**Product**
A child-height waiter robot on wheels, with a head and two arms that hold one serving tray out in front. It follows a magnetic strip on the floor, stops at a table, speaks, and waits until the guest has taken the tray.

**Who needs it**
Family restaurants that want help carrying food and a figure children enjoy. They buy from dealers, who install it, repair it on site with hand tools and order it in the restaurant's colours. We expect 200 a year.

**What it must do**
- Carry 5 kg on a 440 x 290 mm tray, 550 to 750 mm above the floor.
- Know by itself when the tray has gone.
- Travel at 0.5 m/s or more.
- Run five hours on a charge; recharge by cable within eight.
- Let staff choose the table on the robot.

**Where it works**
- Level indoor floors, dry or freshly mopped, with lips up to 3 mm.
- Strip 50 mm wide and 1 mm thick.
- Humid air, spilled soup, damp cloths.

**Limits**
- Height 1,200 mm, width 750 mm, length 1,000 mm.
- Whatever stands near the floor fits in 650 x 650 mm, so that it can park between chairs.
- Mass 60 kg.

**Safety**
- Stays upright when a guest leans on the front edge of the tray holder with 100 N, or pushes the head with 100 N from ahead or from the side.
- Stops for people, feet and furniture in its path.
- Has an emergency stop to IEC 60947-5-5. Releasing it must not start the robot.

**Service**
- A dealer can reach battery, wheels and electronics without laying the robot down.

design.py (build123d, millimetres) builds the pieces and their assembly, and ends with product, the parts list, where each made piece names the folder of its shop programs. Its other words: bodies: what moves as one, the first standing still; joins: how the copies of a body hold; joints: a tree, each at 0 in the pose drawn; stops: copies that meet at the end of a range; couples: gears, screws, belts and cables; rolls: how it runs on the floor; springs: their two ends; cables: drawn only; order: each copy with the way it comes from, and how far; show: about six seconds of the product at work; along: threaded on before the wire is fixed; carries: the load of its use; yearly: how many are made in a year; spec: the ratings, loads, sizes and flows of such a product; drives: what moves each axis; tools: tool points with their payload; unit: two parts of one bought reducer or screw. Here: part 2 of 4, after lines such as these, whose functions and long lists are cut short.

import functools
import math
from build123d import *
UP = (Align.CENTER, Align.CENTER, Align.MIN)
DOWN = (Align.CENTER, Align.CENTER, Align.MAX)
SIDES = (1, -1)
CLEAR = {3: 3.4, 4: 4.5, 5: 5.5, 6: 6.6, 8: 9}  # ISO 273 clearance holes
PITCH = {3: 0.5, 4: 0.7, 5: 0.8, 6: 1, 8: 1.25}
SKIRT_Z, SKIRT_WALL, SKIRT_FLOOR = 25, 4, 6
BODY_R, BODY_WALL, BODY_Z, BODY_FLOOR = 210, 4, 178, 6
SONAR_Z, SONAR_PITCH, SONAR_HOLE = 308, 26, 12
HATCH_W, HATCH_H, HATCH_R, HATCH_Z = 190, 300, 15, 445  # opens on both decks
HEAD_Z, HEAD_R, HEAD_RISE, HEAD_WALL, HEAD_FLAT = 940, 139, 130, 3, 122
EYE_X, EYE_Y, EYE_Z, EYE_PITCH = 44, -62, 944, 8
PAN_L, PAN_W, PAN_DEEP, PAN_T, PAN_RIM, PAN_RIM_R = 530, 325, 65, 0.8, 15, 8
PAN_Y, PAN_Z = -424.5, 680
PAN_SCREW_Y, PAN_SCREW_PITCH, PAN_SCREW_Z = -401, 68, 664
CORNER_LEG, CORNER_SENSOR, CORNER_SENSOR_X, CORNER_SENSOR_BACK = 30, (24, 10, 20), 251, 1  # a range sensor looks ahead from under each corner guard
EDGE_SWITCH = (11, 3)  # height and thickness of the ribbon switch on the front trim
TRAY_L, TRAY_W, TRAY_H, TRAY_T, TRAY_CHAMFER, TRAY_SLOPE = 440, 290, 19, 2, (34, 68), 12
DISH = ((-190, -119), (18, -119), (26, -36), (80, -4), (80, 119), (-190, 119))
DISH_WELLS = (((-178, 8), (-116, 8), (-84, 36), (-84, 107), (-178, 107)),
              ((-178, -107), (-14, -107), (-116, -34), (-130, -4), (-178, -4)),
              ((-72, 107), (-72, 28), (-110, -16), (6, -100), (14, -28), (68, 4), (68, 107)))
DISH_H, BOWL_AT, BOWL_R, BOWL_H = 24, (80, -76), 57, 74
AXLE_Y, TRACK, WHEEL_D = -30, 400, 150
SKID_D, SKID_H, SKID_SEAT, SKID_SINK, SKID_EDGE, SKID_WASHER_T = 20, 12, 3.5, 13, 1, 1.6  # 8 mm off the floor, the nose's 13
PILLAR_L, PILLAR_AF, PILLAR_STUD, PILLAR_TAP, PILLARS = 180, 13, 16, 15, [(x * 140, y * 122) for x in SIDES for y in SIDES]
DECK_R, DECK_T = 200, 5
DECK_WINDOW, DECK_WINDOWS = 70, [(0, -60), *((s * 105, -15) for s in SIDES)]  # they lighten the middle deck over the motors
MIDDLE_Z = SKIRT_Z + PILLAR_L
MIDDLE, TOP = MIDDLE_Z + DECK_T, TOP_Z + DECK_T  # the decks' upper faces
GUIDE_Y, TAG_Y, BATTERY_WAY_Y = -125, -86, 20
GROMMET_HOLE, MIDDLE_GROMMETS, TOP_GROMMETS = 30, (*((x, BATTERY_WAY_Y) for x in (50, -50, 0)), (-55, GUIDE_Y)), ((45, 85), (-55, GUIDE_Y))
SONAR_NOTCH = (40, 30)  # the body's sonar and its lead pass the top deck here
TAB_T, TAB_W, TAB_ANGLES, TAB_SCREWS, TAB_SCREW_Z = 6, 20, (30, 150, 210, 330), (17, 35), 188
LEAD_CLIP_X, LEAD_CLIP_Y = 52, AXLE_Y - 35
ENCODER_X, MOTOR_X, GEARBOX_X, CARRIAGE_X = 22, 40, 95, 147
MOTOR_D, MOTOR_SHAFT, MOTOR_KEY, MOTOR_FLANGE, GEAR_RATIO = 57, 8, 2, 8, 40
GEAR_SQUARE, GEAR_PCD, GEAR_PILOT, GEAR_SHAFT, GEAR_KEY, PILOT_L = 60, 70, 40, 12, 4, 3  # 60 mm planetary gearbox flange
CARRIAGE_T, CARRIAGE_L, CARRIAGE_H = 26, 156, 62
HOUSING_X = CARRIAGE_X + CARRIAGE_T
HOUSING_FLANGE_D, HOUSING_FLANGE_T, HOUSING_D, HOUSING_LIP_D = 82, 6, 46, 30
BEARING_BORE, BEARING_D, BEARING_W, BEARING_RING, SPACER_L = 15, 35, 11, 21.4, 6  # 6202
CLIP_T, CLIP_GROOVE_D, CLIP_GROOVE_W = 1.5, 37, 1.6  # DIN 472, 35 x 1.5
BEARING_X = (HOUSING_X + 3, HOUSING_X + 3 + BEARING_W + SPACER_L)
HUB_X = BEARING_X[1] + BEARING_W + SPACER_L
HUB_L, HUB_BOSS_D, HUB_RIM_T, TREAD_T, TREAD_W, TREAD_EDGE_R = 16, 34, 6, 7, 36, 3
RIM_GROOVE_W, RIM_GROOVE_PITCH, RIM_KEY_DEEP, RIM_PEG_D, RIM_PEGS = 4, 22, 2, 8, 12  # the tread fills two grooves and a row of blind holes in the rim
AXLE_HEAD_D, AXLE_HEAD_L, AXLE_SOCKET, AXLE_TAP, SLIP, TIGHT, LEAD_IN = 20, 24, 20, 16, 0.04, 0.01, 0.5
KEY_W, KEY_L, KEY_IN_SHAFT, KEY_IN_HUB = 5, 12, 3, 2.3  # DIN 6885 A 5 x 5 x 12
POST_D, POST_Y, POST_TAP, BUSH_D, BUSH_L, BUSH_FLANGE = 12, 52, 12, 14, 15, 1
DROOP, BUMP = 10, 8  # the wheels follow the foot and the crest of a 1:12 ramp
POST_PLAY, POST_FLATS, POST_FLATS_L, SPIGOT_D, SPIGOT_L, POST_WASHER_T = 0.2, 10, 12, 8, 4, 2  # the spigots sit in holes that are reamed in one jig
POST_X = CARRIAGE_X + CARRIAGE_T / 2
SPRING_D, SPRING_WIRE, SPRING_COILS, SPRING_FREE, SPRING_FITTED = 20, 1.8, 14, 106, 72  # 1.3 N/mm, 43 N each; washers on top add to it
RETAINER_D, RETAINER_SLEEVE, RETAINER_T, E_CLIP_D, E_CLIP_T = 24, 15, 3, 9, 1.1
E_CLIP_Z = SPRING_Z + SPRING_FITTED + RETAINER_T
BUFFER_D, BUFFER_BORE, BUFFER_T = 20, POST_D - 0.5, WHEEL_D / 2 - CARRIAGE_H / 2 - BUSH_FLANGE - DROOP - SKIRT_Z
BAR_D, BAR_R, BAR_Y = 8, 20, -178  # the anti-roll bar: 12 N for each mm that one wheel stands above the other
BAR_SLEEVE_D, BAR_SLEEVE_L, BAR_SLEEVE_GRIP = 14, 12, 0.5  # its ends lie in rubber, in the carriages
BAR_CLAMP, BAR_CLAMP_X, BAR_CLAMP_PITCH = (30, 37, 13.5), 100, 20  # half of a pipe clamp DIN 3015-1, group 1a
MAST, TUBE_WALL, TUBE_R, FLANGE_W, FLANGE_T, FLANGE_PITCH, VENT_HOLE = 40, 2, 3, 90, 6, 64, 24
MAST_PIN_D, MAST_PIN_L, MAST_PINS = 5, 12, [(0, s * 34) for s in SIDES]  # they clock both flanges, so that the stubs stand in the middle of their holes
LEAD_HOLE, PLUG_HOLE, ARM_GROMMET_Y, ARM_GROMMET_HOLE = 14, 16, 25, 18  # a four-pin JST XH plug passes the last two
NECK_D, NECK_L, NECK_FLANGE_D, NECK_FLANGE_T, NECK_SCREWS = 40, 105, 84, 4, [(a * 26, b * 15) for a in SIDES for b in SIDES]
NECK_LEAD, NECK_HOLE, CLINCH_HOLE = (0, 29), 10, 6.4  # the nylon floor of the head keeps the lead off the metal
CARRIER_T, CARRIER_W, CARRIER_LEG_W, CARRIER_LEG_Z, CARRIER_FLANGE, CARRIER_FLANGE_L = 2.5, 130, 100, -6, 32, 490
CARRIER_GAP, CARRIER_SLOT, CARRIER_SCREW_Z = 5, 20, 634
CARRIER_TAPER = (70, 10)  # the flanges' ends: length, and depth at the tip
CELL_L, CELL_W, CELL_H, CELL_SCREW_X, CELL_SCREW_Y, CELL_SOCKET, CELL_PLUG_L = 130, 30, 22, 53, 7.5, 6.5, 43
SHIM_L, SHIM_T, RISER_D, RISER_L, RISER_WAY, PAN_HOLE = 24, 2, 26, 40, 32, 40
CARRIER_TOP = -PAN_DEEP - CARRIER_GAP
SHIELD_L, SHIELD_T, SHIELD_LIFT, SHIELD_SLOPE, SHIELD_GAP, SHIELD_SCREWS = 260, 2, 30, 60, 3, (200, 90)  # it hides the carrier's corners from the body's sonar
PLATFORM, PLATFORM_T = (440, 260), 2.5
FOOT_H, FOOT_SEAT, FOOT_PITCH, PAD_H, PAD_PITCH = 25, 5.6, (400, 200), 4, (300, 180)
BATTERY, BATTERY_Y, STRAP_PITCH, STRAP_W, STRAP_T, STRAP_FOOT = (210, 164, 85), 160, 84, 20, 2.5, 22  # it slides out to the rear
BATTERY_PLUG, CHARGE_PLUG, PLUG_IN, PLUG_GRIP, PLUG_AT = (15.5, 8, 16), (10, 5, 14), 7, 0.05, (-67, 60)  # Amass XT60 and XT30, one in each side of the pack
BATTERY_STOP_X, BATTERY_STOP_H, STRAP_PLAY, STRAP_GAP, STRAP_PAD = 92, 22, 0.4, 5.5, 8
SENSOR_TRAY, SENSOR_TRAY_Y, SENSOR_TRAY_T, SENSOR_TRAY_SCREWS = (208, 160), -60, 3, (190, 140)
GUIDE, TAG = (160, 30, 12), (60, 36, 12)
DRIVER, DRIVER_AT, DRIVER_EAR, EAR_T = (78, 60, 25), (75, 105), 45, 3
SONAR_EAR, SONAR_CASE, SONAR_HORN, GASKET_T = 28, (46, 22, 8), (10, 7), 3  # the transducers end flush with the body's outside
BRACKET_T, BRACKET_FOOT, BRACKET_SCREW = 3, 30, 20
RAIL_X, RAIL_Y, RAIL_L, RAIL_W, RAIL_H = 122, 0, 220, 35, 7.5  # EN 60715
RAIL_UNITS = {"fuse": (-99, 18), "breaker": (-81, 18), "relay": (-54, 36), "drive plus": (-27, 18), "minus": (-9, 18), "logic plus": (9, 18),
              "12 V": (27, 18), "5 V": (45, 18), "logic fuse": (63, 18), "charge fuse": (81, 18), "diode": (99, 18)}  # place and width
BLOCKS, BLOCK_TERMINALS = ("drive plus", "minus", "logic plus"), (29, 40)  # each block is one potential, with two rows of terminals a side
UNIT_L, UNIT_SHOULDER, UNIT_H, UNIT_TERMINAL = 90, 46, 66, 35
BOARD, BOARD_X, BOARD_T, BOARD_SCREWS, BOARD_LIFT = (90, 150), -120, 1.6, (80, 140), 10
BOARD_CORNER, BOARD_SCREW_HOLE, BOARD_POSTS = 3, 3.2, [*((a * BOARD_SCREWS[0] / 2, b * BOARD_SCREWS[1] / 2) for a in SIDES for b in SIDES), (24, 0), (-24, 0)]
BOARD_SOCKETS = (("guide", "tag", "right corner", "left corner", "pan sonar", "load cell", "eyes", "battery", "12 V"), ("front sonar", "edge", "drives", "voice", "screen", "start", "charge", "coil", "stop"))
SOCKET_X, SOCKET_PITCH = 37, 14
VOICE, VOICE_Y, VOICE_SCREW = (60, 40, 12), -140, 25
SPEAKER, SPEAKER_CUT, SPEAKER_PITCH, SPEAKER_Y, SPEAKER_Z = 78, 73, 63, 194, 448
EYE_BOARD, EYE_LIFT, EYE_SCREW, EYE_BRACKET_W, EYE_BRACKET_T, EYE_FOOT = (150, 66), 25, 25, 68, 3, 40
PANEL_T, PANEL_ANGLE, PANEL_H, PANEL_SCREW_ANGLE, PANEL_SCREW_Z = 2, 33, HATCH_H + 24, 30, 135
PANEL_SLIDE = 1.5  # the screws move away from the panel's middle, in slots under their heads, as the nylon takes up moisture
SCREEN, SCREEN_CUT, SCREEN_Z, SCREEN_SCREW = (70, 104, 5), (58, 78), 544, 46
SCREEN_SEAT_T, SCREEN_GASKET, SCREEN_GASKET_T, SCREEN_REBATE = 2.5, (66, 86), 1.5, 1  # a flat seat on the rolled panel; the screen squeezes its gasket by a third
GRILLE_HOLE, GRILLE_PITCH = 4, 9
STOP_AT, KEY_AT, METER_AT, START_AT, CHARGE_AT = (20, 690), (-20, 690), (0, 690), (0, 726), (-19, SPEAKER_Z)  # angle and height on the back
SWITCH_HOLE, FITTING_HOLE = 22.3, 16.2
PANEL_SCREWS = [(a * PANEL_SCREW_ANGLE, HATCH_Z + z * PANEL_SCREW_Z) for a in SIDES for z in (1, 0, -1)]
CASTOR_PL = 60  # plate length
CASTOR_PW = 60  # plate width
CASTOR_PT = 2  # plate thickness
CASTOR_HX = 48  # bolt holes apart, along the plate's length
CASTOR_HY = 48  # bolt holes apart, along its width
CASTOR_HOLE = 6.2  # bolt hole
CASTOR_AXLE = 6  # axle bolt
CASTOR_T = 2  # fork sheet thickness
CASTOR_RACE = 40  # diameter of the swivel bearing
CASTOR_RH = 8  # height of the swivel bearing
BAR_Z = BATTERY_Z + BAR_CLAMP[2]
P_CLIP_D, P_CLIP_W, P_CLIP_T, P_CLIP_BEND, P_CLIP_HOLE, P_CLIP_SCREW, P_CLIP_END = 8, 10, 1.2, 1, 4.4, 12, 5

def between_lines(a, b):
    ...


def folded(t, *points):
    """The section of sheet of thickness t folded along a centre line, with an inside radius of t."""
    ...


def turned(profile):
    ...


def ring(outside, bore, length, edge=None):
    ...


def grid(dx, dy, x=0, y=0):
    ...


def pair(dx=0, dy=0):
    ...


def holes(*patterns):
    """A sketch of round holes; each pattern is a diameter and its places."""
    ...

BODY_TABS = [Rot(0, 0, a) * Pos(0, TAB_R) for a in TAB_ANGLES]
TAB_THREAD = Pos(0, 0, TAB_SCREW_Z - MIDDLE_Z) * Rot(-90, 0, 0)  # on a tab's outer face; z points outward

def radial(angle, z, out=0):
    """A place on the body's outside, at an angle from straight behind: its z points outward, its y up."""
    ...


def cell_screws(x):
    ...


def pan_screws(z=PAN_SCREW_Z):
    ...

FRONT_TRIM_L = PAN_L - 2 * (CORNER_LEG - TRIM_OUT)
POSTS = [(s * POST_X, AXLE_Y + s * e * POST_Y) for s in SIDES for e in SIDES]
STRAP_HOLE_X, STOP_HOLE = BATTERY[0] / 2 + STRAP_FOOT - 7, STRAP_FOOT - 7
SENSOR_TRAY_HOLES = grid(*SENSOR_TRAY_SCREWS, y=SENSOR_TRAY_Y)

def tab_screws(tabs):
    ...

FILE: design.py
PILLAR_STUD_PROFILE = [(6.4, PILLAR_L), (6.4, PILLAR_L + 2.5), (8, PILLAR_L + 2.5), (8, PILLAR_L + PILLAR_STUD, 0.8)]


def drilled_depth(size, depth):
    return depth + 3 * PITCH[size]


def tapped_hole(size, depth):
    """A blind thread that rises from z = 0, with its drilled run-out and the drill's point."""
    core, floor = round(size - PITCH[size], 1), drilled_depth(size, depth)
    return turned([(0, 0), (size, 0), (size, depth), (core, depth), (core, floor), (0, floor + 0.3 * core)])


LEAD_CLIP_HOLES = [(s * (LEAD_CLIP_X + P_CLIP_SCREW), LEAD_CLIP_Y) for s in SIDES]
DRIVER_HOLES = [(s * DRIVER_AT[0] + e * DRIVER_EAR, DRIVER_AT[1]) for s in SIDES for e in SIDES]
SPEAKER_BRACKET_HOLES = [(s * 30, SPEAKER_Y - BRACKET_SCREW) for s in SIDES]
RAIL_HOLES = [(RAIL_X, RAIL_Y + s * (RAIL_L / 2 - 20)) for s in SIDES]
BOARD_HOLES, VOICE_HOLES = [(BOARD_X + x, y) for x, y in BOARD_POSTS], [(s * VOICE_SCREW, VOICE_Y) for s in SIDES]


def deck(*patterns):
    with BuildPart() as plate:
        with BuildSketch():
            Circle(DECK_R)
            add(holes((CLEAR[8], PILLARS), *patterns), mode=Mode.SUBTRACT)
        extrude(amount=DECK_T)
    return plate.part


def make_middle_deck():
    return deck((SPIGOT_D, POSTS), (DECK_WINDOW, DECK_WINDOWS), (GROMMET_HOLE, MIDDLE_GROMMETS), (CLEAR[5], tab_screws(BODY_TABS)), (4, DRIVER_HOLES + LEAD_CLIP_HOLES))


def make_top_deck():
    with BuildPart() as plate:
        add(deck((CLEAR[8], grid(FLANGE_PITCH, FLANGE_PITCH)), (MAST_PIN_D, MAST_PINS), (GROMMET_HOLE, TOP_GROMMETS), (4, RAIL_HOLES + SPEAKER_BRACKET_HOLES), (3, BOARD_HOLES + VOICE_HOLES)))
        with BuildSketch():
            with Locations((0, -DECK_R)):
                RectangleRounded(SONAR_NOTCH[0], 2 * SONAR_NOTCH[1], 8)
        extrude(amount=DECK_T, mode=Mode.SUBTRACT)
    return plate.part


def make_body_tab():
    """Under the middle deck, or turned over on the bottom plate; the origin lies on its seat, in line with its outer face."""
    with BuildPart() as tab:
        with BuildSketch(Plane.YZ):
            add(folded(TAB_T, (-TAB_SCREWS[1] - 8, -TAB_T / 2), (-TAB_T / 2, -TAB_T / 2), (-TAB_T / 2, TAB_SCREW_Z - MIDDLE_Z - TAB_W / 2)))
        extrude(amount=TAB_W / 2, both=True)
        with Locations(*((0, -back, 0) for back in TAB_SCREWS), TAB_THREAD):
            Hole(2.5)
    return tab.part


def strap_corners():
    leg, top, foot = (BATTERY[0] + STRAP_T) / 2 + STRAP_PLAY, BATTERY[2] + STRAP_GAP + STRAP_T / 2, BATTERY[0] / 2 + STRAP_FOOT
    return (-foot, STRAP_T / 2), (-leg, STRAP_T / 2), (-leg, top), (leg, top), (leg, STRAP_T / 2), (foot, STRAP_T / 2)


def make_battery_strap():
    with BuildPart() as strap:
        with BuildSketch(Plane.XZ):
            add(folded(STRAP_T, *strap_corners()))
        extrude(amount=STRAP_W / 2, both=True)
        with Locations((STRAP_HOLE_X, 0), (-STRAP_HOLE_X, 0)):
            Hole(CLEAR[5] / 2)
    return strap.part


def make_battery_pad():
    with BuildPart() as pad:  # the strap squeezes it by a third
        Box(BATTERY[0] - 10, STRAP_W, STRAP_PAD, align=UP)
    return pad.part


def angle_bracket(t, width, foot, height):
    """An upright leg whose outer face lies on y = 0, and a foot toward +y on z = 0."""
    with BuildPart() as bracket:
        with BuildSketch(Plane.YZ):
            add(folded(t, (t / 2, height), (t / 2, t / 2), (foot, t / 2)))
        extrude(amount=width / 2, both=True)
    return bracket.part


def make_battery_stop():
    with BuildPart() as stop:
        add(angle_bracket(STRAP_T, STRAP_W, STRAP_FOOT, BATTERY_STOP_H))
        with Locations((0, STOP_HOLE)):
            Hole(CLEAR[5] / 2)
    return stop.part


def sensor_screws():
    return [(s * (size[0] / 2 - 8), y) for size, y in ((GUIDE, GUIDE_Y), (TAG, TAG_Y)) for s in SIDES]


def make_sensor_tray():
    with BuildPart() as tray:  # plastic, so that the sensors see the strip through it
        with BuildSketch():
            RectangleRounded(*SENSOR_TRAY, 6)
            add(holes((CLEAR[4], [(x, y - SENSOR_TRAY_Y) for x, y in SENSOR_TRAY_HOLES + sensor_screws()])), mode=Mode.SUBTRACT)
        extrude(amount=SENSOR_TRAY_T)
    return tray.part


def make_sonar_gasket():
    with BuildPart() as gasket:  # sticky on both faces; it parts sender from receiver
        with BuildSketch():
            RectangleRounded(*SONAR_CASE[:2], 2)
            with GridLocations(SONAR_PITCH, 0, 2, 1):
                Circle(SONAR_HORN[0] / 2, mode=Mode.SUBTRACT)
        extrude(amount=GASKET_T)
    return gasket.part


def make_speaker_bracket():
    height = SPEAKER_Z - TOP
    with BuildPart() as bracket:
        add(angle_bracket(BRACKET_T, SPEAKER + 6, BRACKET_FOOT, height + SPEAKER / 2 + 3))
        with Locations(*((x, SPEAKER_Y - y) for x, y in SPEAKER_BRACKET_HOLES)):
            Hole(CLEAR[4] / 2)
        with BuildSketch(Plane.XZ):
            add(holes((SPEAKER_CUT, [(0, height)]), (3, grid(SPEAKER_PITCH, SPEAKER_PITCH, y=height))))
        extrude(amount=-BRACKET_T, mode=Mode.SUBTRACT)
    return bracket.part


EYE_BRACKET_Y, HEAD_FLOOR = EYE_Y + BOARD_T + EYE_LIFT, HEAD_Z - HEAD_FLAT + HEAD_WALL


def make_eye_bracket():
    height = EYE_Z - HEAD_FLOOR
    with BuildPart() as bracket:  # its foot clamps the head's floor to the neck
        add(angle_bracket(EYE_BRACKET_T, EYE_BRACKET_W, EYE_FOOT - EYE_BRACKET_Y, height + EYE_SCREW + 8))
        chamfer(bracket.edges().filter_by(Axis.Z).group_by(Axis.Y)[-1], 18)
        extrude(holes((CLINCH_HOLE, [(x, y - EYE_BRACKET_Y) for x, y in NECK_SCREWS]), (LEAD_HOLE, [(0, NECK_LEAD[1] - EYE_BRACKET_Y)])), amount=EYE_BRACKET_T, mode=Mode.SUBTRACT)
        with BuildSketch(Plane.XZ):
            add(holes((3, [(0, height + s * EYE_SCREW) for s in SIDES]), (LEAD_HOLE, [(0, height)])))
        extrude(amount=-EYE_BRACKET_T, mode=Mode.SUBTRACT)
    return bracket.part


def circuit_board(size, screws):
    with BuildPart() as board:
        with BuildSketch():
            RectangleRounded(*size, BOARD_CORNER)
            add(holes((BOARD_SCREW_HOLE, screws)), mode=Mode.SUBTRACT)
        extrude(amount=BOARD_T)
    return board.part


def make_main_board():
    return circuit_board(BOARD, BOARD_POSTS)


def board_socket(name):
    row = next(k for k, names in enumerate(BOARD_SOCKETS) if name in names)
    return SIDES[row] * SOCKET_X, (BOARD_SOCKETS[row].index(name) - (len(BOARD_SOCKETS[row]) - 1) / 2) * SOCKET_PITCH


def make_eye_board():
    return circuit_board(EYE_BOARD, [(0, s * EYE_SCREW) for s in SIDES])


def on_panel(x, z):
    """A place on the back panel, x along its arc."""
    return Pos(0, -BODY_R, -HATCH_Z) * radial(math.degrees(x / BODY_R), z)


def make_back_panel():
    grille = [(0, 0), *(tuple(Vector(k * GRILLE_PITCH, 0).rotate(Axis.Z, 60 * n / k))[:2] for k in (1, 2, 3) for n in range(6 * k))]
    arc = lambda angle: math.radians(angle) * BODY_R
    with BuildPart() as panel:
        with BuildSketch():
            add(between_lines(*(CenterArc((0, -BODY_R), BODY_R + t, 90 - PANEL_ANGLE, 2 * PANEL_ANGLE, mode=Mode.PRIVATE) for t in (0, PANEL_T))))
        extrude(amount=PANEL_H / 2, both=True)
        fillet([e for e in panel.edges().filter_by(GeomType.LINE) if e.length < PANEL_T + 1], 6)
        for d, x, z in (*((GRILLE_HOLE, x, SPEAKER_Z + y) for x, y in grille), *((CLEAR[3], 0, SCREEN_Z + s * SCREEN_SCREW) for s in SIDES), (SWITCH_HOLE, arc(CHARGE_AT[0]), CHARGE_AT[1])):
            with Locations(on_panel(x, z)):
                Cylinder(d / 2, 4 * PANEL_T, mode=Mode.SUBTRACT)
        for angle, z in PANEL_SCREWS:
            slide = Vector(arc(angle), z - HATCH_Z).normalized() * PANEL_SLIDE
            with BuildSketch(Plane(on_panel(arc(angle), z))):
                SlotCenterPoint(slide / 2, slide, CLEAR[4])
        with BuildSketch(Plane(on_panel(0, SCREEN_Z))):
            RectangleRounded(*SCREEN_CUT, 2)
        extrude(amount=4 * PANEL_T, both=True, mode=Mode.SUBTRACT)
    return panel.part


def make_screen_seat():
    """Its origin lies on the body's outside, and z points outward."""
    with BuildPart() as seat:  # bedded on the panel in sealant
        with BuildSketch(Plane.XY.offset(PANEL_T + SCREEN_SEAT_T)):
            RectangleRounded(*SCREEN[:2], 5)
            RectangleRounded(*SCREEN_CUT, 2, mode=Mode.SUBTRACT)
            add(holes((CLEAR[3], pair(0, SCREEN_SCREW))), mode=Mode.SUBTRACT)
        extrude(amount=-3 * SCREEN_SEAT_T)
        with Locations((0, 0, -BODY_R)):
            Cylinder(BODY_R + PANEL_T, PANEL_H, rotation=(90, 0, 0), mode=Mode.SUBTRACT)
        with BuildSketch(Plane.XY.offset(PANEL_T + SCREEN_SEAT_T)):
            RectangleRounded(*SCREEN_GASKET, 3)
        extrude(amount=-SCREEN_REBATE, mode=Mode.SUBTRACT)
    return seat.part


def make_screen_gasket():
    with BuildPart() as gasket:
        with BuildSketch():
            RectangleRounded(*SCREEN_GASKET, 3)
            RectangleRounded(*SCREEN_CUT, 2, mode=Mode.SUBTRACT)
        extrude(amount=SCREEN_GASKET_T)
    return gasket.part


CARRIER_FLOOR = CARRIER_TOP - CARRIER_T / 2
PAN_SONAR_Z, CELL_FIXED_X = CARRIER_TOP - 20, -2 * CELL_SCREW_X
SHIELD_HOLES, SHIELD_Z = grid(*SHIELD_SCREWS, y=PAN_SCREW_Y - PAN_Y), CARRIER_TOP - CARRIER_T - SHIELD_LIFT - SHIELD_T


def make_carrier():
    """From hand to hand under the pan; about the pan's origin."""
    leg, y = PAN_L / 2 - PAN_RIM + PAN_T + CARRIER_T / 2, PAN_SCREW_Y - PAN_Y
    edge, low = (CARRIER_W - CARRIER_T) / 2, CARRIER_TOP - CARRIER_FLANGE
    with BuildPart() as carrier:
        with BuildSketch(Plane.XZ.offset(-y)):
            add(folded(CARRIER_T, (-leg, CARRIER_LEG_Z), (-leg, CARRIER_FLOOR), (leg, CARRIER_FLOOR), (leg, CARRIER_LEG_Z)))
        extrude(amount=CARRIER_LEG_W / 2, both=True)
        with BuildSketch(Plane.YZ):
            add(folded(CARRIER_T, (y - edge, low), (y - edge, CARRIER_FLOOR), (y + edge, CARRIER_FLOOR), (y + edge, low + CARRIER_FLANGE / 2)))
        extrude(amount=CARRIER_FLANGE_L / 2, both=True)
        with BuildSketch(Plane.XZ):
            end, (run, tip) = CARRIER_FLANGE_L / 2, CARRIER_TAPER
            Polygon((end - run, low), (end, low), (end, CARRIER_TOP - tip), align=None)
            mirror(about=Plane.YZ)
        extrude(amount=PAN_W, both=True, mode=Mode.SUBTRACT)
        with BuildSketch(Plane.YZ):
            add(holes((CLEAR[5], pan_screws() + pan_screws(CARRIER_SCREW_Z))))
        extrude(amount=PAN_L, both=True, mode=Mode.SUBTRACT)
        extrude(holes((CLEAR[6], cell_screws(CELL_FIXED_X)), (RISER_WAY, [(0, 0)]), (3, SHIELD_HOLES)), amount=-2 * PAN_DEEP, mode=Mode.SUBTRACT)
        with Locations(*((s * leg, y, CARRIER_FLOOR) for s in SIDES)):  # the leads leave the hands here, with their plugs on
            Box(60, CARRIER_SLOT, 60, mode=Mode.SUBTRACT)
        with BuildSketch(Plane.XZ.offset(edge - y)):
            add(holes((CLEAR[3], [(s * SONAR_EAR, PAN_SONAR_Z) for s in SIDES]), (PLUG_HOLE, [(0, PAN_SONAR_Z)])))
        extrude(amount=CARRIER_T, both=True, mode=Mode.SUBTRACT)
    return carrier.part


def make_sonar_shield():
    """Flat below and sloped behind, so that it throws the sound aside; open at its ends, so that spills run out. About the pan's origin."""
    y, low, top = PAN_SCREW_Y - PAN_Y, SHIELD_Z + SHIELD_T / 2, -PAN_DEEP - SHIELD_GAP
    run = (top - low) / math.tan(math.radians(SHIELD_SLOPE))
    with BuildPart() as shield:
        with BuildSketch(Plane.YZ):
            add(folded(SHIELD_T, (y - CARRIER_W / 2, low), (y + CARRIER_W / 2, low), (y + CARRIER_W / 2 + run, top)))
        extrude(amount=SHIELD_L / 2, both=True)
        with Locations(*SHIELD_HOLES):
            Hole(CLEAR[3] / 2, 2 * PAN_DEEP)
    return shield.part


def make_cell_riser():
    with BuildPart() as riser:
        Cylinder(RISER_D / 2, RISER_L, align=UP)
        with Locations(*cell_screws(0)):
            Hole(CLEAR[6] / 2)
    return riser.part


def make_cell_shim():
    with BuildPart() as shim:
        with BuildSketch():
            RectangleRounded(SHIM_L, CELL_W, 2)
            add(holes((CLEAR[6], cell_screws(0))), mode=Mode.SUBTRACT)
        extrude(amount=SHIM_T)
    return shim.part


PLATFORM_FEET = grid(*FOOT_PITCH)


def make_platform():
    with BuildPart() as platform:
        with BuildSketch():
            RectangleRounded(*PLATFORM, 8)
            add(holes((CLINCH_HOLE, PLATFORM_FEET), (CLEAR[6], cell_screws(0))), mode=Mode.SUBTRACT)
        extrude(amount=PLATFORM_T)
    return platform.part


GEAR_SCREWS = grid(GEAR_PCD / math.sqrt(2), GEAR_PCD / math.sqrt(2))
BAR_SOCKET_D = BAR_SLEEVE_D - BAR_SLEEVE_GRIP
BAR_SOCKETS = [Location((s * CARRIAGE_L / 2, BAR_Z - WHEEL_D / 2, CARRIAGE_T / 2), (0, -90 * s, 0)) for s in SIDES]  # one in each end, so that it serves on either side


def blind_hole(d, depth):
    """It rises from z = 0, and ends in the drill's point."""
    return turned([(0, 0), (d, 0), (d, depth), (0, depth + 0.3 * d)])


def make_carriage():
    """z runs along the axle, y is up."""
    with BuildPart() as carriage:
        Box(CARRIAGE_L, CARRIAGE_H, CARRIAGE_T, align=UP)
        extrude(holes((GEAR_PILOT, [(0, 0)]), (CLEAR[5], GEAR_SCREWS)), amount=CARRIAGE_T, mode=Mode.SUBTRACT)
        with Locations(*(Location((s * POST_Y, 0, CARRIAGE_T / 2), (90, 0, 0)) for s in SIDES)):
            Hole(BUSH_D / 2)
        chamfer([e for e in carriage.edges().filter_by(GeomType.CIRCLE) if e.radius > CLEAR[5]], LEAD_IN)
        with Locations(*BAR_SOCKETS):
            add(blind_hole(BAR_SOCKET_D, BAR_SLEEVE_L), mode=Mode.SUBTRACT)
    return carriage.part


BAR_SLEEVE_Y = AXLE_Y - CARRIAGE_L / 2
BAR_ARM = BAR_SLEEVE_Y + BAR_SLEEVE_L - 1 - BAR_Y

def make_anti_roll_bar():
    with BuildPart() as bar:
        with BuildLine():
            FilletPolyline((POST_X, BAR_ARM), (POST_X, 0), (-POST_X, 0), (-POST_X, BAR_ARM), radius=BAR_R)
        with BuildSketch(Plane((POST_X, BAR_ARM, 0), z_dir=(0, -1, 0))):
            Circle(BAR_D / 2)
        sweep()
    return bar.part


def make_bar_sleeve():
    return turned(ring(BAR_SLEEVE_D, BAR_D - BAR_SLEEVE_GRIP, BAR_SLEEVE_L))


LIP_Z, GROOVE_Z = BEARING_X[1] + BEARING_W - HOUSING_X, BEARING_X[0] - HOUSING_X
HOUSING_L = LIP_Z + 3
HOUSING = [(BEARING_D, -PILOT_L, LEAD_IN), (GEAR_PILOT - SLIP, -PILOT_L, LEAD_IN), (GEAR_PILOT - SLIP, 0), (HOUSING_FLANGE_D, 0, LEAD_IN), (HOUSING_FLANGE_D, HOUSING_FLANGE_T, LEAD_IN),
           (HOUSING_D, HOUSING_FLANGE_T), (HOUSING_D, HOUSING_L, LEAD_IN), (HOUSING_LIP_D, HOUSING_L), (HOUSING_LIP_D, LIP_Z), (BEARING_D, LIP_Z)]


def make_bearing_housing():
    with BuildPart() as housing:
        add(turned(HOUSING))
        with Locations((0, 0, GROOVE_Z)):
            Cylinder(CLIP_GROOVE_D / 2, CLIP_GROOVE_W, align=DOWN, mode=Mode.SUBTRACT)
        extrude(holes((CLEAR[5], GEAR_SCREWS)), amount=HOUSING_FLANGE_T, mode=Mode.SUBTRACT)
    return housing.part


AXLE_SEAT_L, AXLE_L = 2 * BEARING_W + SPACER_L, HUB_X + HUB_L - 0.5 - BEARING_X[0]
AXLE_SEAT_D = BEARING_BORE + TIGHT  # ground to m5
KEY_Z = HUB_X + HUB_L / 2 - 0.5 - BEARING_X[0]
AXLE = [(0, -AXLE_HEAD_L), (AXLE_HEAD_D, -AXLE_HEAD_L, LEAD_IN), (AXLE_HEAD_D, 0), (AXLE_SEAT_D, 0), (AXLE_SEAT_D, AXLE_SEAT_L), (BEARING_BORE - SLIP, AXLE_SEAT_L + 1), (BEARING_BORE - SLIP, AXLE_L, LEAD_IN), (0, AXLE_L)]


def make_axle():
    with BuildPart() as axle:
        add(turned(AXLE))
        socket = AXLE_SOCKET - AXLE_HEAD_L
        add(turned([(0, -AXLE_HEAD_L), (GEAR_SHAFT + 2 * LEAD_IN, -AXLE_HEAD_L), (GEAR_SHAFT, LEAD_IN - AXLE_HEAD_L), (GEAR_SHAFT, socket), (0, socket)]), mode=Mode.SUBTRACT)
        add(Pos(0, 0, AXLE_L) * Rot(180, 0, 0) * tapped_hole(6, AXLE_TAP), mode=Mode.SUBTRACT)
        with BuildSketch(Plane.YZ):  # open keyway for the gearbox's key
            with Locations((0, -AXLE_HEAD_L)):
                SlotOverall(2 * AXLE_SOCKET - 2, GEAR_KEY, rotation=90)
        extrude(amount=AXLE_HEAD_D, mode=Mode.SUBTRACT)
        with BuildSketch(Plane.YZ.offset(BEARING_BORE / 2 - KEY_IN_SHAFT)):
            with Locations((0, KEY_Z)):
                SlotOverall(KEY_L, KEY_W, rotation=90)
        extrude(amount=KEY_W, mode=Mode.SUBTRACT)
    return axle.part


SPACER_BORE, SPACER_D, SPACER_EDGE = BEARING_BORE + 0.2, BEARING_D - 0.2, 0.3


def make_inner_spacer():
    return turned(ring(AXLE_HEAD_D, SPACER_BORE, SPACER_L, SPACER_EDGE))


def make_outer_spacer():
    return turned(ring(SPACER_D, HOUSING_LIP_D, SPACER_L, SPACER_EDGE))


RIM_D, RIM_Z = WHEEL_D - 2 * TREAD_T, (TRACK / 2 - TREAD_W / 2 - HUB_X, TRACK / 2 + TREAD_W / 2 - HUB_X)
HUB = [(BEARING_BORE, 0, LEAD_IN), (RIM_D - 2 * HUB_RIM_T, 0), (RIM_D - 2 * HUB_RIM_T, RIM_Z[0], LEAD_IN), (RIM_D, RIM_Z[0]), (RIM_D, RIM_Z[1]), (HUB_BOSS_D, RIM_Z[1]), (HUB_BOSS_D, HUB_L, LEAD_IN), (BEARING_BORE, HUB_L)]


RIM_GROOVES = [(sum(RIM_Z) + s * RIM_GROOVE_PITCH - RIM_GROOVE_W) / 2 for s in SIDES]
RIM_HOLES = [Rot(0, 0, 360 * k / RIM_PEGS) * Pos(RIM_D / 2, 0, sum(RIM_Z) / 2) * Rot(0, -90, 0) for k in range(RIM_PEGS)]


def make_wheel_hub():
    with BuildPart() as hub:  # the rim is grit-blasted and primed before the tread is moulded on
        add(turned(HUB))
        with Locations(*((0, 0, z) for z in RIM_GROOVES)):
            add(turned(ring(WHEEL_D, RIM_D - 2 * RIM_KEY_DEEP, RIM_GROOVE_W)), mode=Mode.SUBTRACT)
        with Locations(*RIM_HOLES):
            add(blind_hole(RIM_PEG_D, RIM_KEY_DEEP), mode=Mode.SUBTRACT)
        Box(BEARING_BORE / 2 + KEY_IN_HUB, KEY_W, HUB_L, align=(Align.MIN, Align.CENTER, Align.MIN), mode=Mode.SUBTRACT)
    return hub.part


def make_tread():
    with BuildPart() as tread:
        with Locations((0, 0, RIM_Z[0])):
            Cylinder(WHEEL_D / 2, TREAD_W, align=UP)
        fillet(tread.edges().filter_by(GeomType.CIRCLE), TREAD_EDGE_R)
        Hole(RIM_D / 2 - HUB_RIM_T + 2 * LEAD_IN)
        add(make_wheel_hub(), mode=Mode.SUBTRACT)
    return tread.part


POST_GROOVE_Z, POST_GROOVE_W = E_CLIP_Z - SKIRT_Z, E_CLIP_T + 0.05
POST_SIZE, SPIGOT_SIZE, POST_EDGE = POST_D - POST_PLAY, SPIGOT_D - SLIP, 0.3
POST_END = [(0, -SPIGOT_L), (SPIGOT_SIZE, -SPIGOT_L, LEAD_IN), (SPIGOT_SIZE, 0), (POST_SIZE, 0, POST_EDGE)]


def make_post():
    with BuildPart() as post:
        add(turned([*POST_END, *((d, PILLAR_L - z, *edge) for d, z, *edge in POST_END[::-1])]))
        add(Pos(0, 0, POST_GROOVE_Z) * turned(ring(POST_D + 1, E_CLIP_D, POST_GROOVE_W)), mode=Mode.SUBTRACT)
        for place in (Pos(0, 0, -SPIGOT_L), Pos(0, 0, PILLAR_L + SPIGOT_L) * Rot(180, 0, 0)):
            add(place * tapped_hole(5, POST_TAP), mode=Mode.SUBTRACT)
        with Locations((0, 0, PILLAR_L - POST_FLATS_L)):  # spanner flats
            with GridLocations(0, POST_FLATS + POST_D, 1, 2):
                Box(POST_D, POST_D, POST_FLATS_L, align=UP, mode=Mode.SUBTRACT)
    return post.part


RETAINER_BORE, RETAINER_L = POST_D + 0.2, SPRING_FITTED - BUMP
RETAINER = [(RETAINER_BORE, -RETAINER_L), (RETAINER_SLEEVE, -RETAINER_L, LEAD_IN), (RETAINER_SLEEVE, 0), (RETAINER_D, 0), (RETAINER_D, RETAINER_T), (RETAINER_BORE, RETAINER_T)]


def make_spring_retainer():
    return turned(RETAINER)  # its sleeve guides the spring and ends the upward travel


def make_spring():
    return turned(ring(SPRING_D, SPRING_D - 2 * SPRING_WIRE, SPRING_FITTED))


def make_buffer():
    return turned(ring(BUFFER_D, BUFFER_BORE, BUFFER_T))


# Bought pieces
SCREW_HEADS = {"Cap": {3: (5.5, 3, 2.5), 4: (7, 4, 3), 5: (8.5, 5, 4), 6: (10, 6, 5), 8: (13, 8, 6)},  # ISO 4762: head, height, key
               "Button": {3: (5.7, 1.65, 2), 4: (7.6, 2.2, 2.5), 5: (9.5, 2.75, 3), 6: (10.5, 3.3, 4), 8: (14, 4.4, 5)}}  # ISO 7380


@functools.cache
def make_screw(kind, size, length):
    head, high, key = SCREW_HEADS[kind][size]
    with BuildPart() as screw:
        with BuildSketch(Plane.XZ):
            with BuildLine():
                rim, crown = ((head / 2, 0.9 * high), (head / 2 - 0.1 * high, high)) if kind == "Cap" else ((head / 2, 0.15 * high), (0.65 * key, high))
                Polyline(crown, (0, high), (0, -length), (size / 2 - 0.4, -length), (size / 2, 0.4 - length), (size / 2, 0), (head / 2, 0), rim)
                RadiusArc(rim, crown, -0.6 * head)
            make_face()
        revolve(axis=Axis.Z)
        with BuildSketch(Plane.XY.offset(high)):
            RegularPolygon(key / 2, 6, major_radius=False)
        extrude(amount=-0.55 * high, mode=Mode.SUBTRACT)
    return screw.part


def make_tapping_screw():
    return turned([(0, -9.5), (2.9, -9.5), (4.2, -6.7), (4.2, 0), (8, 0), (8, 2), (5.2, 3.1), (0, 3.1)])  # ISO 7049 ST4.2 x 9.5 F: its flat end spares the leads in the arm


def make_shoulder_screw():
    with BuildPart() as screw:  # ISO 7379, 6 x 10, M5; the shoulder's seat lies on z = 0
        add(turned([(0, -9.5), (5, -9.5, 0.5), (5, -2.4), (3.9, -2.4), (3.9, 0), (6, 0), (6, 10), (10, 10), (10, 14.5, 0.4), (0, 14.5)]))
        with BuildSketch(Plane.XY.offset(14.5)):
            RegularPolygon(1.5, 6, major_radius=False)
        extrude(amount=-2.4, mode=Mode.SUBTRACT)
    return screw.part


def make_clinch_nut():
    return turned([(5, -0.9), (CLINCH_HOLE, -0.9), (CLINCH_HOLE, 0), (8.7, 0), (8.7, 2), (5, 2)])


P_CLIP_H = 2 * P_CLIP_T + 0.2  # over both legs


def make_p_clip(d, screw):
    loop, bend, end = (d + P_CLIP_T) / 2, P_CLIP_BEND + P_CLIP_T / 2, screw + P_CLIP_END
    middle, upper = loop + P_CLIP_T / 2, P_CLIP_H - P_CLIP_T / 2
    fall = math.asin((middle - upper - bend) / (loop + bend))
    with BuildPart() as band:
        with BuildLine(Plane.XZ) as path:
            Line((end, P_CLIP_T / 2), (0, P_CLIP_T / 2))
            CenterArc((0, middle), loop, -90, -270 - math.degrees(fall))
            knee = (loop + bend) * math.cos(fall)
            CenterArc((knee, upper + bend), bend, 180 - math.degrees(fall), 90 + math.degrees(fall))
            Line((knee, upper), (end, upper))
        with BuildSketch(Plane((end, 0, P_CLIP_T / 2), (0, 1, 0), (-1, 0, 0))):
            Rectangle(P_CLIP_W, P_CLIP_T)
        sweep(path=path.line)
        with Locations((screw, 0)):
            Hole(P_CLIP_HOLE / 2)
        fillet(band.edges().filter_by(Axis.Z).group_by(Axis.X)[-1], 0.4 * P_CLIP_W)
    return band.part


def make_bar_clamp():
    """One half; the bar runs along x, through the origin."""
    with BuildPart() as clamp:
        with BuildSketch():
            RectangleRounded(*BAR_CLAMP[:2], 2)
            add(holes((CLEAR[6], pair(0, BAR_CLAMP_PITCH / 2))), mode=Mode.SUBTRACT)
        extrude(amount=BAR_CLAMP[2])
        Cylinder(BAR_D / 2 + 0.05, BAR_CLAMP[0], rotation=(0, 90, 0), mode=Mode.SUBTRACT)
    return clamp.part


def make_spring_pin():
    with BuildPart() as pin:
        add(turned([(MAST_PIN_D - 2, 0), (MAST_PIN_D, 0, 0.5), (MAST_PIN_D, -MAST_PIN_L, 0.5), (MAST_PIN_D - 2, -MAST_PIN_L)]))
        Box(0.6, MAST_PIN_D, MAST_PIN_L, align=(Align.CENTER, Align.MAX, Align.MAX), mode=Mode.SUBTRACT)
    return pin.part


def make_lock_nut(size, flats, high, collar):
    with BuildPart() as nut:
        with BuildSketch():
            RegularPolygon(flats / 2, 6, major_radius=False)
        extrude(amount=high)
        add(turned([(0, 0), (flats, 0), (1.16 * flats, 0.06 * flats), (1.16 * flats, high - 0.06 * flats), (flats, high), (0, high)]), mode=Mode.INTERSECT)
        Cylinder(0.46 * flats, high + collar, align=UP)
        Hole(size / 2)
    return nut.part


def make_insert(size, length):
    return turned([(size, 0), (size + 1, 0), (size + 1, -length), (size, -length)])


def make_standoff(size, length, stud, flats):
    with BuildPart() as standoff:
        with BuildSketch():
            RegularPolygon(flats / 2, 6, major_radius=False)
        extrude(amount=length)
        Cylinder(size / 2, stud, align=DOWN)
        with Locations((0, 0, length)):
            Hole(size / 2, stud)
    return standoff.part


def make_grommet(hole, bore, panel, flange, lip):
    return turned([(bore, lip), (flange, lip, 0.6), (flange, 0), (hole, 0), (hole, -panel), (flange, -panel), (flange, -panel - lip, 0.6), (bore, -panel - lip)])


def make_bush():
    return turned([(POST_D, BUSH_FLANGE - BUSH_L), (BUSH_D, BUSH_FLANGE - BUSH_L, 0.5), (BUSH_D, 0), (20, 0), (20, BUSH_FLANGE), (POST_D, BUSH_FLANGE, 0.3)])


def make_inner_ring():
    return turned(ring(BEARING_RING, BEARING_BORE, BEARING_W))


def make_outer_ring():
    return turned(ring(BEARING_D, BEARING_RING + 0.5, BEARING_W, 0.3))


def make_circlip():
    with BuildPart() as clip:
        with BuildSketch():
            Circle(CLIP_GROOVE_D / 2)
            with Locations((0, -0.7)):
                Circle(CLIP_GROOVE_D / 2 - 2.7, mode=Mode.SUBTRACT)
            with Locations((5.6, -14.7), (-5.6, -14.7)):
                Circle(2.6)
                Circle(1.25, mode=Mode.SUBTRACT)
            Rectangle(6.8, CLIP_GROOVE_D, align=(Align.CENTER, Align.MAX), mode=Mode.SUBTRACT)
        extrude(amount=CLIP_T)
    return clip.part


def make_e_clip():
    with BuildPart() as clip:
        add(turned(ring(18.5, E_CLIP_D, E_CLIP_T)))
        Box(20, 0.85 * E_CLIP_D, 4, align=(Align.MIN, Align.CENTER, Align.CENTER), mode=Mode.SUBTRACT)
    return clip.part


def make_key():
    with BuildPart() as key:
        with BuildSketch():
            SlotOverall(KEY_L, KEY_W)
        extrude(amount=KEY_W)
    return key.part


def make_axle_washer():
    return turned(ring(25, 6.4, 1.5))


def make_skid_washer():
    return turned(ring(12, 6.4, SKID_WASHER_T))


def make_post_washer():
    return turned(ring(15, 5.3, POST_WASHER_T))


def make_platform_pad():
    return turned([(0, 0), (20, 0), (16.8, -PAD_H), (0, -PAD_H)])


def make_platform_foot():
    return turned([(5.3, 0), (30, 0), (24, -FOOT_H, 1), (11, -FOOT_H), (11, -FOOT_SEAT), (5.3, -FOOT_SEAT)])


GEAR_L, GEAR_THREAD, MOTOR_L, MOTOR_STUB = CARRIAGE_X - GEARBOX_X, 12, GEARBOX_X - MOTOR_X, 16


def make_gearbox_case():
    with BuildPart() as case:
        with BuildSketch():
            RectangleRounded(GEAR_SQUARE, GEAR_SQUARE, 5)
        extrude(amount=GEAR_L)
        add(turned([(0, GEAR_L), (GEAR_PILOT - SLIP, GEAR_L), (GEAR_PILOT - SLIP, GEAR_L + PILOT_L, LEAD_IN), (0, GEAR_L + PILOT_L)]))
        add(turned([(0, 0), (GEAR_PILOT, 0), (GEAR_PILOT, 4), (16.1, 4), (16.1, 8), (50, 8), (50, 42), (GEAR_SHAFT + 0.1, 42), (GEAR_SHAFT + 0.1, GEAR_L + PILOT_L), (0, GEAR_L + PILOT_L)]), mode=Mode.SUBTRACT)
        with Locations(*GEAR_SCREWS):
            Cylinder(2, GEAR_THREAD, align=UP, mode=Mode.SUBTRACT)
            with Locations((0, 0, GEAR_L)):
                Cylinder(2.5, GEAR_THREAD, align=DOWN, mode=Mode.SUBTRACT)
    return case.part


def make_gearbox_input():
    with BuildPart() as sleeve:
        add(turned([(MOTOR_SHAFT, 4), (16, 4), (16, 8.1), (20, 8.1), (20, 22), (0, 22), (0, MOTOR_STUB + 1), (MOTOR_SHAFT, MOTOR_STUB + 1)]))
        Box(MOTOR_SHAFT / 2 + 1.1, MOTOR_KEY, MOTOR_STUB + 1, align=(Align.MIN, Align.CENTER, Align.MIN), mode=Mode.SUBTRACT)
    return sleeve.part


def make_gearbox_output():
    tip = BEARING_X[0] - AXLE_HEAD_L + AXLE_SOCKET - 1 - GEARBOX_X
    with BuildPart() as output:
        add(turned([(0, 22.1), (49, 22.1), (49, 41.9), (GEAR_SHAFT - 0.02, 41.9), (GEAR_SHAFT - 0.02, tip, LEAD_IN), (0, tip)]))
        with BuildSketch(Plane.YZ):
            with Locations((0, tip - 9)):
                SlotOverall(16, GEAR_KEY - 0.02, rotation=90)
        extrude(amount=GEAR_SHAFT / 2 + 1.5)
    return output.part


def make_motor_stator():
    with BuildPart() as stator:
        with BuildSketch(Plane.XY.offset(MOTOR_L)):
            RectangleRounded(GEAR_SQUARE, GEAR_SQUARE, 5)
            add(holes((CLEAR[4], GEAR_SCREWS)), mode=Mode.SUBTRACT)
        extrude(amount=-MOTOR_FLANGE)
        add(turned([(0, 0), (MOTOR_D, 0, 1.5), (MOTOR_D, MOTOR_L), (GEAR_PILOT - SLIP, MOTOR_L), (GEAR_PILOT - SLIP, MOTOR_L + PILOT_L, LEAD_IN), (0, MOTOR_L + PILOT_L)]))
        add(turned([(0, 0), (MOTOR_SHAFT + 0.1, 0), (MOTOR_SHAFT + 0.1, 8), (31, 8), (31, 46), (MOTOR_SHAFT + 0.1, 46), (MOTOR_SHAFT + 0.1, MOTOR_L + PILOT_L), (0, MOTOR_L + PILOT_L)]), mode=Mode.SUBTRACT)
    return stator.part


def make_motor_rotor():
    tip = MOTOR_L + MOTOR_STUB
    with BuildPart() as rotor:  # with the encoder's disc
        add(turned([(0, -9), (28, -9), (28, -8), (MOTOR_SHAFT, -8), (MOTOR_SHAFT, 8.1), (30, 8.1), (30, 45.9), (MOTOR_SHAFT, 45.9), (MOTOR_SHAFT, tip, LEAD_IN), (0, tip)]))
        with BuildSketch(Plane.YZ):
            with Locations((0, tip - 6)):
                SlotOverall(10, MOTOR_KEY - 0.02, rotation=90)
        extrude(amount=MOTOR_SHAFT / 2 + 0.8)
    return rotor.part


def make_encoder():
    long = MOTOR_X - ENCODER_X
    return turned([(0, 0), (40, 0, 2), (40, long), (30, long), (30, long - 11), (0, long - 11)])


def cased(size, sockets=(), ears=0, ear_hole=0, tapped=(), edge=2):
    """A unit in a case that stands on z = 0, with sockets in its top, and ears or threads in its underside."""
    with BuildPart() as unit:
        with BuildSketch():
            RectangleRounded(size[0], size[1], edge)
        extrude(amount=size[2])
        if ears:
            with BuildSketch():
                RectangleRounded(2 * ears + 2 * ear_hole, min(size[1], 5 * ear_hole), edge)
                add(holes((ear_hole, [(ears, 0), (-ears, 0)])), mode=Mode.SUBTRACT)
            extrude(amount=EAR_T)
        for at in tapped:
            with Locations(at):
                Cylinder(2, 8, align=UP, mode=Mode.SUBTRACT)
        for x, y in sockets:
            with Locations((x, y, size[2])):
                Box(12, 8, 2 * SOCKET_DEEP, mode=Mode.SUBTRACT)
    return unit.part


SOCKET_DEEP, GUIDE_SOCKET_X, BATTERY_LEAD_X = 2, -55, (7, -7, -46)
VOICE_SOCKETS = ((-10, 12), (10, 12), (10, -12))  # signal, speaker, supply
DRIVER_SOCKETS = {"motor": (-26, -20), "encoder": (-6, -20), "supply": (24, -20), "bus in": (-20, 20), "bus out": (20, 20)}


BATTERY_SOCKETS = [Location((s * (BATTERY[0] / 2 - PLUG_IN), *PLUG_AT), (0, 90 * s, 0)) for s in SIDES]  # z points outward


def make_keyed_plug(size):
    with BuildPart() as plug:  # two poles in one shell, whose cut corners go in one way only
        Box(*size, align=UP)
        chamfer(plug.edges().filter_by(Axis.Z).group_by(Axis.X)[-1], size[1] / 3)
    return plug.part


def make_battery():
    with BuildPart() as battery:
        add(cased(BATTERY, edge=5))
        for place, size in zip(BATTERY_SOCKETS, (BATTERY_PLUG, CHARGE_PLUG)):
            add(place * make_keyed_plug((size[0], size[1] - PLUG_GRIP, size[2])), mode=Mode.SUBTRACT)
    return battery.part


def make_corner_sensor():
    with BuildPart() as sensor:
        add(cased(CORNER_SENSOR, edge=1))
        with Locations((0, 0, CORNER_SENSOR[2])):  # window
            Box(CORNER_SENSOR[0] - 5, CORNER_SENSOR[1] - 4, 1, mode=Mode.SUBTRACT)
    return sensor.part


def make_edge_switch():
    with BuildPart() as ribbon:
        Box(FRONT_TRIM_L, *EDGE_SWITCH, align=UP)
        fillet(ribbon.edges().filter_by(Axis.X).group_by(Axis.Z)[-1], EDGE_SWITCH[1] - 1)
    return ribbon.part


def make_guide_sensor():
    return cased(GUIDE, [(GUIDE_SOCKET_X, 0)], tapped=[(x, 0) for x, _ in sensor_screws()[:2]])


def make_tag_reader():
    return cased(TAG, [(0, -8)], tapped=[(x, 0) for x, _ in sensor_screws()[2:]])


def make_motor_driver():
    with BuildPart() as driver:
        add(cased(DRIVER, DRIVER_SOCKETS.values(), DRIVER_EAR, CLEAR[4]))
        with Locations((0, 0, DRIVER[2])):
            with GridLocations(7, 0, 10, 1):
                Box(4, 22, 12, mode=Mode.SUBTRACT)  # cooling fins
    return driver.part


def make_voice_module():
    return cased((VOICE[0] - 20, *VOICE[1:]), VOICE_SOCKETS, VOICE_SCREW, CLEAR[3])


def make_sonar():
    with BuildPart() as sonar:
        add(cased(SONAR_CASE, ears=SONAR_EAR, ear_hole=CLEAR[3]))
        with Locations(*((s * SONAR_PITCH / 2, 0, SONAR_CASE[2]) for s in SIDES)):
            Cylinder(SONAR_HORN[0] / 2, SONAR_HORN[1], align=UP)
            with Locations((0, 0, SONAR_HORN[1])):
                Cylinder(SONAR_HORN[0] / 2 - 1, 2, mode=Mode.SUBTRACT)
        Box(12.5, 6, 2 * SOCKET_DEEP, mode=Mode.SUBTRACT)  # JST XH socket
    return sonar.part


CELL_THREADS = cell_screws(CELL_SCREW_X) + cell_screws(-CELL_SCREW_X)
CELL_PLUG = Pos(CELL_SOCKET - CELL_L / 2, 0, CELL_H / 2) * Rot(0, -90, 0)


def make_load_cell():
    with BuildPart() as cell:
        Box(CELL_L, CELL_W, CELL_H, align=UP)
        with BuildSketch(Plane.XZ):
            with Locations((0, CELL_H / 2)):
                Rectangle(36, 8)
                with GridLocations(36, 0, 2, 1):
                    Circle(8.5)
        extrude(amount=CELL_W, both=True, mode=Mode.SUBTRACT)
        with Locations(*CELL_THREADS):
            Hole(3)
        with Locations(CELL_PLUG):  # M8 socket
            Cylinder(4, CELL_SOCKET, align=UP, mode=Mode.SUBTRACT)
    return cell.part


def make_cell_plug():
    return turned([(0, 0), (8, 0, 0.4), (8, CELL_SOCKET), (10, CELL_SOCKET), (10, 11), (12.5, 11), (12.5, 33), (11, 33), (11, CELL_PLUG_L, 1), (0, CELL_PLUG_L)])


def make_rail():
    with BuildPart() as rail:
        with BuildSketch(Plane.XZ):
            add(folded(1, (-RAIL_W / 2, RAIL_H - 0.5), (-13, RAIL_H - 0.5), (-13, 0.5), (13, 0.5), (13, RAIL_H - 0.5), (RAIL_W / 2, RAIL_H - 0.5)))
        extrude(amount=RAIL_L / 2, both=True)
        with Locations(*((0, y - RAIL_Y) for _, y in RAIL_HOLES)):
            Hole(CLEAR[4] / 2)
    return rail.part


def unit_terminals(name):
    """The terminals of a unit's outer side; the inner side is its mirror."""
    width = RAIL_UNITS[name][1]
    return [(x, width / 2 - 5 - k * (width - 10) / (width // 9 - 1)) for x in (BLOCK_TERMINALS if name in BLOCKS else [UNIT_TERMINAL]) for k in range(width // 9)]


def make_rail_unit(name, lever=False):
    """A modular unit to DIN 43880, whose two hooks snap under the rail's flanges."""
    width = RAIL_UNITS[name][1]
    with BuildPart() as unit:
        with BuildSketch(Plane.XZ):
            hook = [(0, RAIL_H), (RAIL_W / 2 + 0.1, RAIL_H), (RAIL_W / 2 + 0.1, RAIL_H - 1.05), (RAIL_W / 2 - 0.6, RAIL_H - 1.05), (RAIL_W / 2 + 0.6, 3), (RAIL_W / 2 + 1.6, 3), (RAIL_W / 2 + 1.6, 20), (RAIL_W / 2 + 3, 20), (RAIL_W / 2 + 3, 3)]
            Polygon(*hook, (UNIT_L / 2, 3), (UNIT_L / 2, UNIT_SHOULDER), (22.5, UNIT_SHOULDER), (22.5, UNIT_H), (0, UNIT_H), align=None)
            mirror(about=Plane.YZ)
        extrude(amount=width / 2 - 0.2, both=True)
        with Locations(*((s * x, y, UNIT_SHOULDER) for s in SIDES for x, y in unit_terminals(name))):
            Cylinder(3.3, 2 * SOCKET_DEEP, mode=Mode.SUBTRACT)
        if lever:
            with Locations((6, 0, UNIT_H)):
                Box(8, 12, 8, align=UP)
    return unit.part


def make_speaker():
    with BuildPart() as speaker:
        with BuildSketch():
            RectangleRounded(SPEAKER - 5, SPEAKER - 5, 6)
            Circle(SPEAKER / 2)
            add(holes((4, grid(SPEAKER_PITCH, SPEAKER_PITCH))), mode=Mode.SUBTRACT)
        extrude(amount=0.8)
        add(turned([(0, 0), (SPEAKER_CUT - 1, 0), (56, -20), (50, -20), (50, -34, 1), (0, -34)]))
        add(turned([(0, 1), (SPEAKER_CUT - 6, 1), (20, -17), (0, -13)]), mode=Mode.SUBTRACT)
    return speaker.part


def make_screen():
    with BuildPart() as screen:
        add(cased(SCREEN, edge=5))
        with Locations((0, 0, SCREEN[2])):
            Box(SCREEN_CUT[0] - 6, SCREEN_CUT[1] - 4, 1.6, mode=Mode.SUBTRACT)
        with BuildSketch():
            RectangleRounded(SCREEN_CUT[0] - 1, SCREEN_CUT[1] - 1, 2)
        extrude(amount=-SCREEN_DEEP)
        with Locations((0, SCREEN_SCREW), (0, -SCREEN_SCREW)):
            Hole(CLEAR[3] / 2)
    return screen.part


SCREEN_DEEP, SWITCH_THREAD, SWITCH_DEEP, FITTING_DEEP, STOP_TRAVEL = 22, 16, 47, 26, 5


def make_panel_nut(size):
    with BuildPart() as nut:
        add(turned(ring(size + 7, size, 5)))
        with PolarLocations(size / 2 + 3.8, 12):
            Hole(1.2)
    return nut.part


def make_stop_body():
    return turned([(0, -SWITCH_THREAD), (22, -SWITCH_THREAD), (22, 0), (29.5, 0), (29.5, 11, 1), (18.2, 11), (18.2, 5), (0, 5)])


def make_stop_head():
    with BuildPart() as head:
        add(turned([(0, 5 + STOP_TRAVEL), (18, 5 + STOP_TRAVEL), (18, 20), (40, 20, 1.5), (40, 39), (0, 39)]))
        fillet(head.edges().group_by(Axis.Z)[-1], 9)
    return head.part


def make_contacts(blocks):
    with BuildPart() as contacts:
        with Locations((0, 0, -SWITCH_THREAD)):
            Box(29.5, 29.5, 6, align=DOWN)
            with GridLocations(10, 0, blocks, 1):
                Box(9.7, 38, SWITCH_DEEP - SWITCH_THREAD, align=DOWN)
    return contacts.part


def make_key_switch():
    return turned([(0, -SWITCH_THREAD), (22, -SWITCH_THREAD), (22, 0), (30, 0), (30, 9, 1.5), (19.2, 9), (19.2, 2), (0, 2)])


def make_switch_key():
    with BuildPart() as key:
        add(turned([(0, 2.1), (19, 2.1), (19, 10.5, 0.6), (0, 10.5)]))
        with BuildSketch(Plane.YZ):
            with Locations((0, 17)):
                Rectangle(8, 14)
            with Locations((0, 32)):
                RectangleRounded(24, 20, 7)
            with Locations((0, 37)):
                Circle(2.5, mode=Mode.SUBTRACT)
        extrude(amount=1, both=True)
    return key.part


def make_voltmeter():
    with BuildPart() as meter:
        add(cased((48, 26, 6)))
        with Locations((0, 0, 6)):
            Box(38, 17, 1.2, mode=Mode.SUBTRACT)
        Cylinder(11, FITTING_DEEP, align=DOWN)
    return meter.part


def make_start_button():
    return turned([(0, -FITTING_DEEP), (14, -FITTING_DEEP), (14, -15), (16, -15), (16, 0), (18, 0), (18, 2, 0.5), (12.4, 2), (12.4, 1), (12, 1), (12, 2.3), (0, 2.3)])


def make_charge_socket():
    with BuildPart() as socket:  # XLR, female: its contacts lie deep in the insulator
        add(turned([(0, -FITTING_DEEP), (20, -FITTING_DEEP), (20, -SWITCH_THREAD), (22, -SWITCH_THREAD), (22, 0), (27, 0), (27, 2.5, 0.6), (19.2, 2.5), (19.2, -12), (15.6, -12), (15.6, 1), (0, 1)]))
        with Locations((0, 0, 1)):
            with PolarLocations(4, 3, 180, 270):
                Hole(1.25, 12)
    return socket.part


def rounded(points, radius):
    with BuildSketch() as outline:
        Polygon(*points, align=None)
        fillet(outline.vertices(), radius)
    return outline.sketch


def make_serving_tray():
    def outline(inset):
        x, y = TRAY_L / 2 - inset, TRAY_W / 2 - inset
        half = [(x - TRAY_CHAMFER[0], -y), (x, TRAY_CHAMFER[1] - y), (x, y - TRAY_CHAMFER[1]), (x - TRAY_CHAMFER[0], y)]
        return rounded([*half, *((-a, -b) for a, b in half)], 12)

    with BuildPart() as tray:
        for wall, mode in ((0, Mode.ADD), (TRAY_T, Mode.SUBTRACT)):
            for z, inset in ((wall, TRAY_SLOPE + 6), (TRAY_H, 6)):
                with BuildSketch(Plane.XY.offset(z)):
                    add(outline(inset + wall))
            loft(mode=mode)
        with BuildSketch(Plane.XY.offset(TRAY_H)):
            add(outline(0))
            add(outline(7.5), mode=Mode.SUBTRACT)
        extrude(amount=-TRAY_T)
    return tray.part


def make_dish():
    with BuildPart() as dish:
        with BuildSketch(Plane.XY.offset(DISH_H)):
            add(rounded(DISH, 26))
        extrude(amount=-3)
        for well in DISH_WELLS:
            middle = sum((Vector(p) for p in well), Vector()) / len(well)
            for levels, mode in ((((0, 0.82), (DISH_H - 3, 1.04)), Mode.ADD), (((3, 0.78), (DISH_H, 1)), Mode.SUBTRACT)):
                for z, size in levels:
                    with BuildSketch(Plane.XY.offset(z)):
                        add(rounded([middle + (Vector(p) - middle) * size for p in well], 9 * size))
                loft(mode=mode)
    return dish.part


def make_bowl():
    with BuildPart() as bowl:
        with BuildSketch(Plane.XZ):
            with BuildLine():
                outside = ThreePointArc((44, 6), (BOWL_R - 3, 34), (BOWL_R, BOWL_H))
                inside = ThreePointArc((41, 10), (BOWL_R - 7, 36), (BOWL_R - 4, BOWL_H))
                Polyline(inside @ 0, (0, 10), (0, 5), (31, 5), (32, 0), (36, 0), (37, 4), outside @ 0)
                Line(outside @ 1, inside @ 1)
            make_face()
        revolve(axis=Axis.Z)
    return bowl.part


def make_bowl_lid():
    with BuildPart() as lid:
        with BuildSketch(Plane.XZ):
            with BuildLine():
                dome = ThreePointArc((BOWL_R + 1, 3), (32, 12), (7, 15))
                knob = ThreePointArc(dome @ 1, (9, 23), (0, 27))
                Polyline(knob @ 1, (0, 11), (30, 8), (BOWL_R - 8, 2), (BOWL_R - 8, -4), (BOWL_R - 4.5, -4), (BOWL_R - 4.5, 0), (BOWL_R + 1, 0), dome @ 0)
            make_face()
        revolve(axis=Axis.Z)
    return lid.part


def make_castor_plate():
    with BuildPart() as plate:
        with Locations((0, 0, -CASTOR_PT / 2)):
            Box(CASTOR_PL, CASTOR_PW, CASTOR_PT)
        fillet(plate.edges().filter_by(Axis.Z), 2.5 * CASTOR_PT)
        with GridLocations(CASTOR_HX, CASTOR_HY, 2, 2):
            Hole(CASTOR_HOLE / 2)
        with Locations((0, 0, -CASTOR_PT)):  # upper ball race
            Cone(0.36 * CASTOR_RACE, 0.46 * CASTOR_RACE, 0.45 * CASTOR_RH, rotation=(180, 0, 0), align=(Align.CENTER, Align.CENTER, Align.MIN))
        floor = CASTOR_PT + CASTOR_RH + CASTOR_T
        Cylinder(CASTOR_AXLE / 2 + 1, floor + 0.2, align=DOWN)  # king pin, riveted under the fork
        with Locations((0, 0, -floor - 0.2)):
            Cone(0.8 * CASTOR_AXLE + 1, 0.6 * CASTOR_AXLE, 0.3 * CASTOR_AXLE, rotation=(180, 0, 0), align=(Align.CENTER, Align.CENTER, Align.MIN))
        Cylinder(0.8 * CASTOR_AXLE, CASTOR_PT, mode=Mode.SUBTRACT)  # the pin's head lies sunk in the plate
    return plate.part
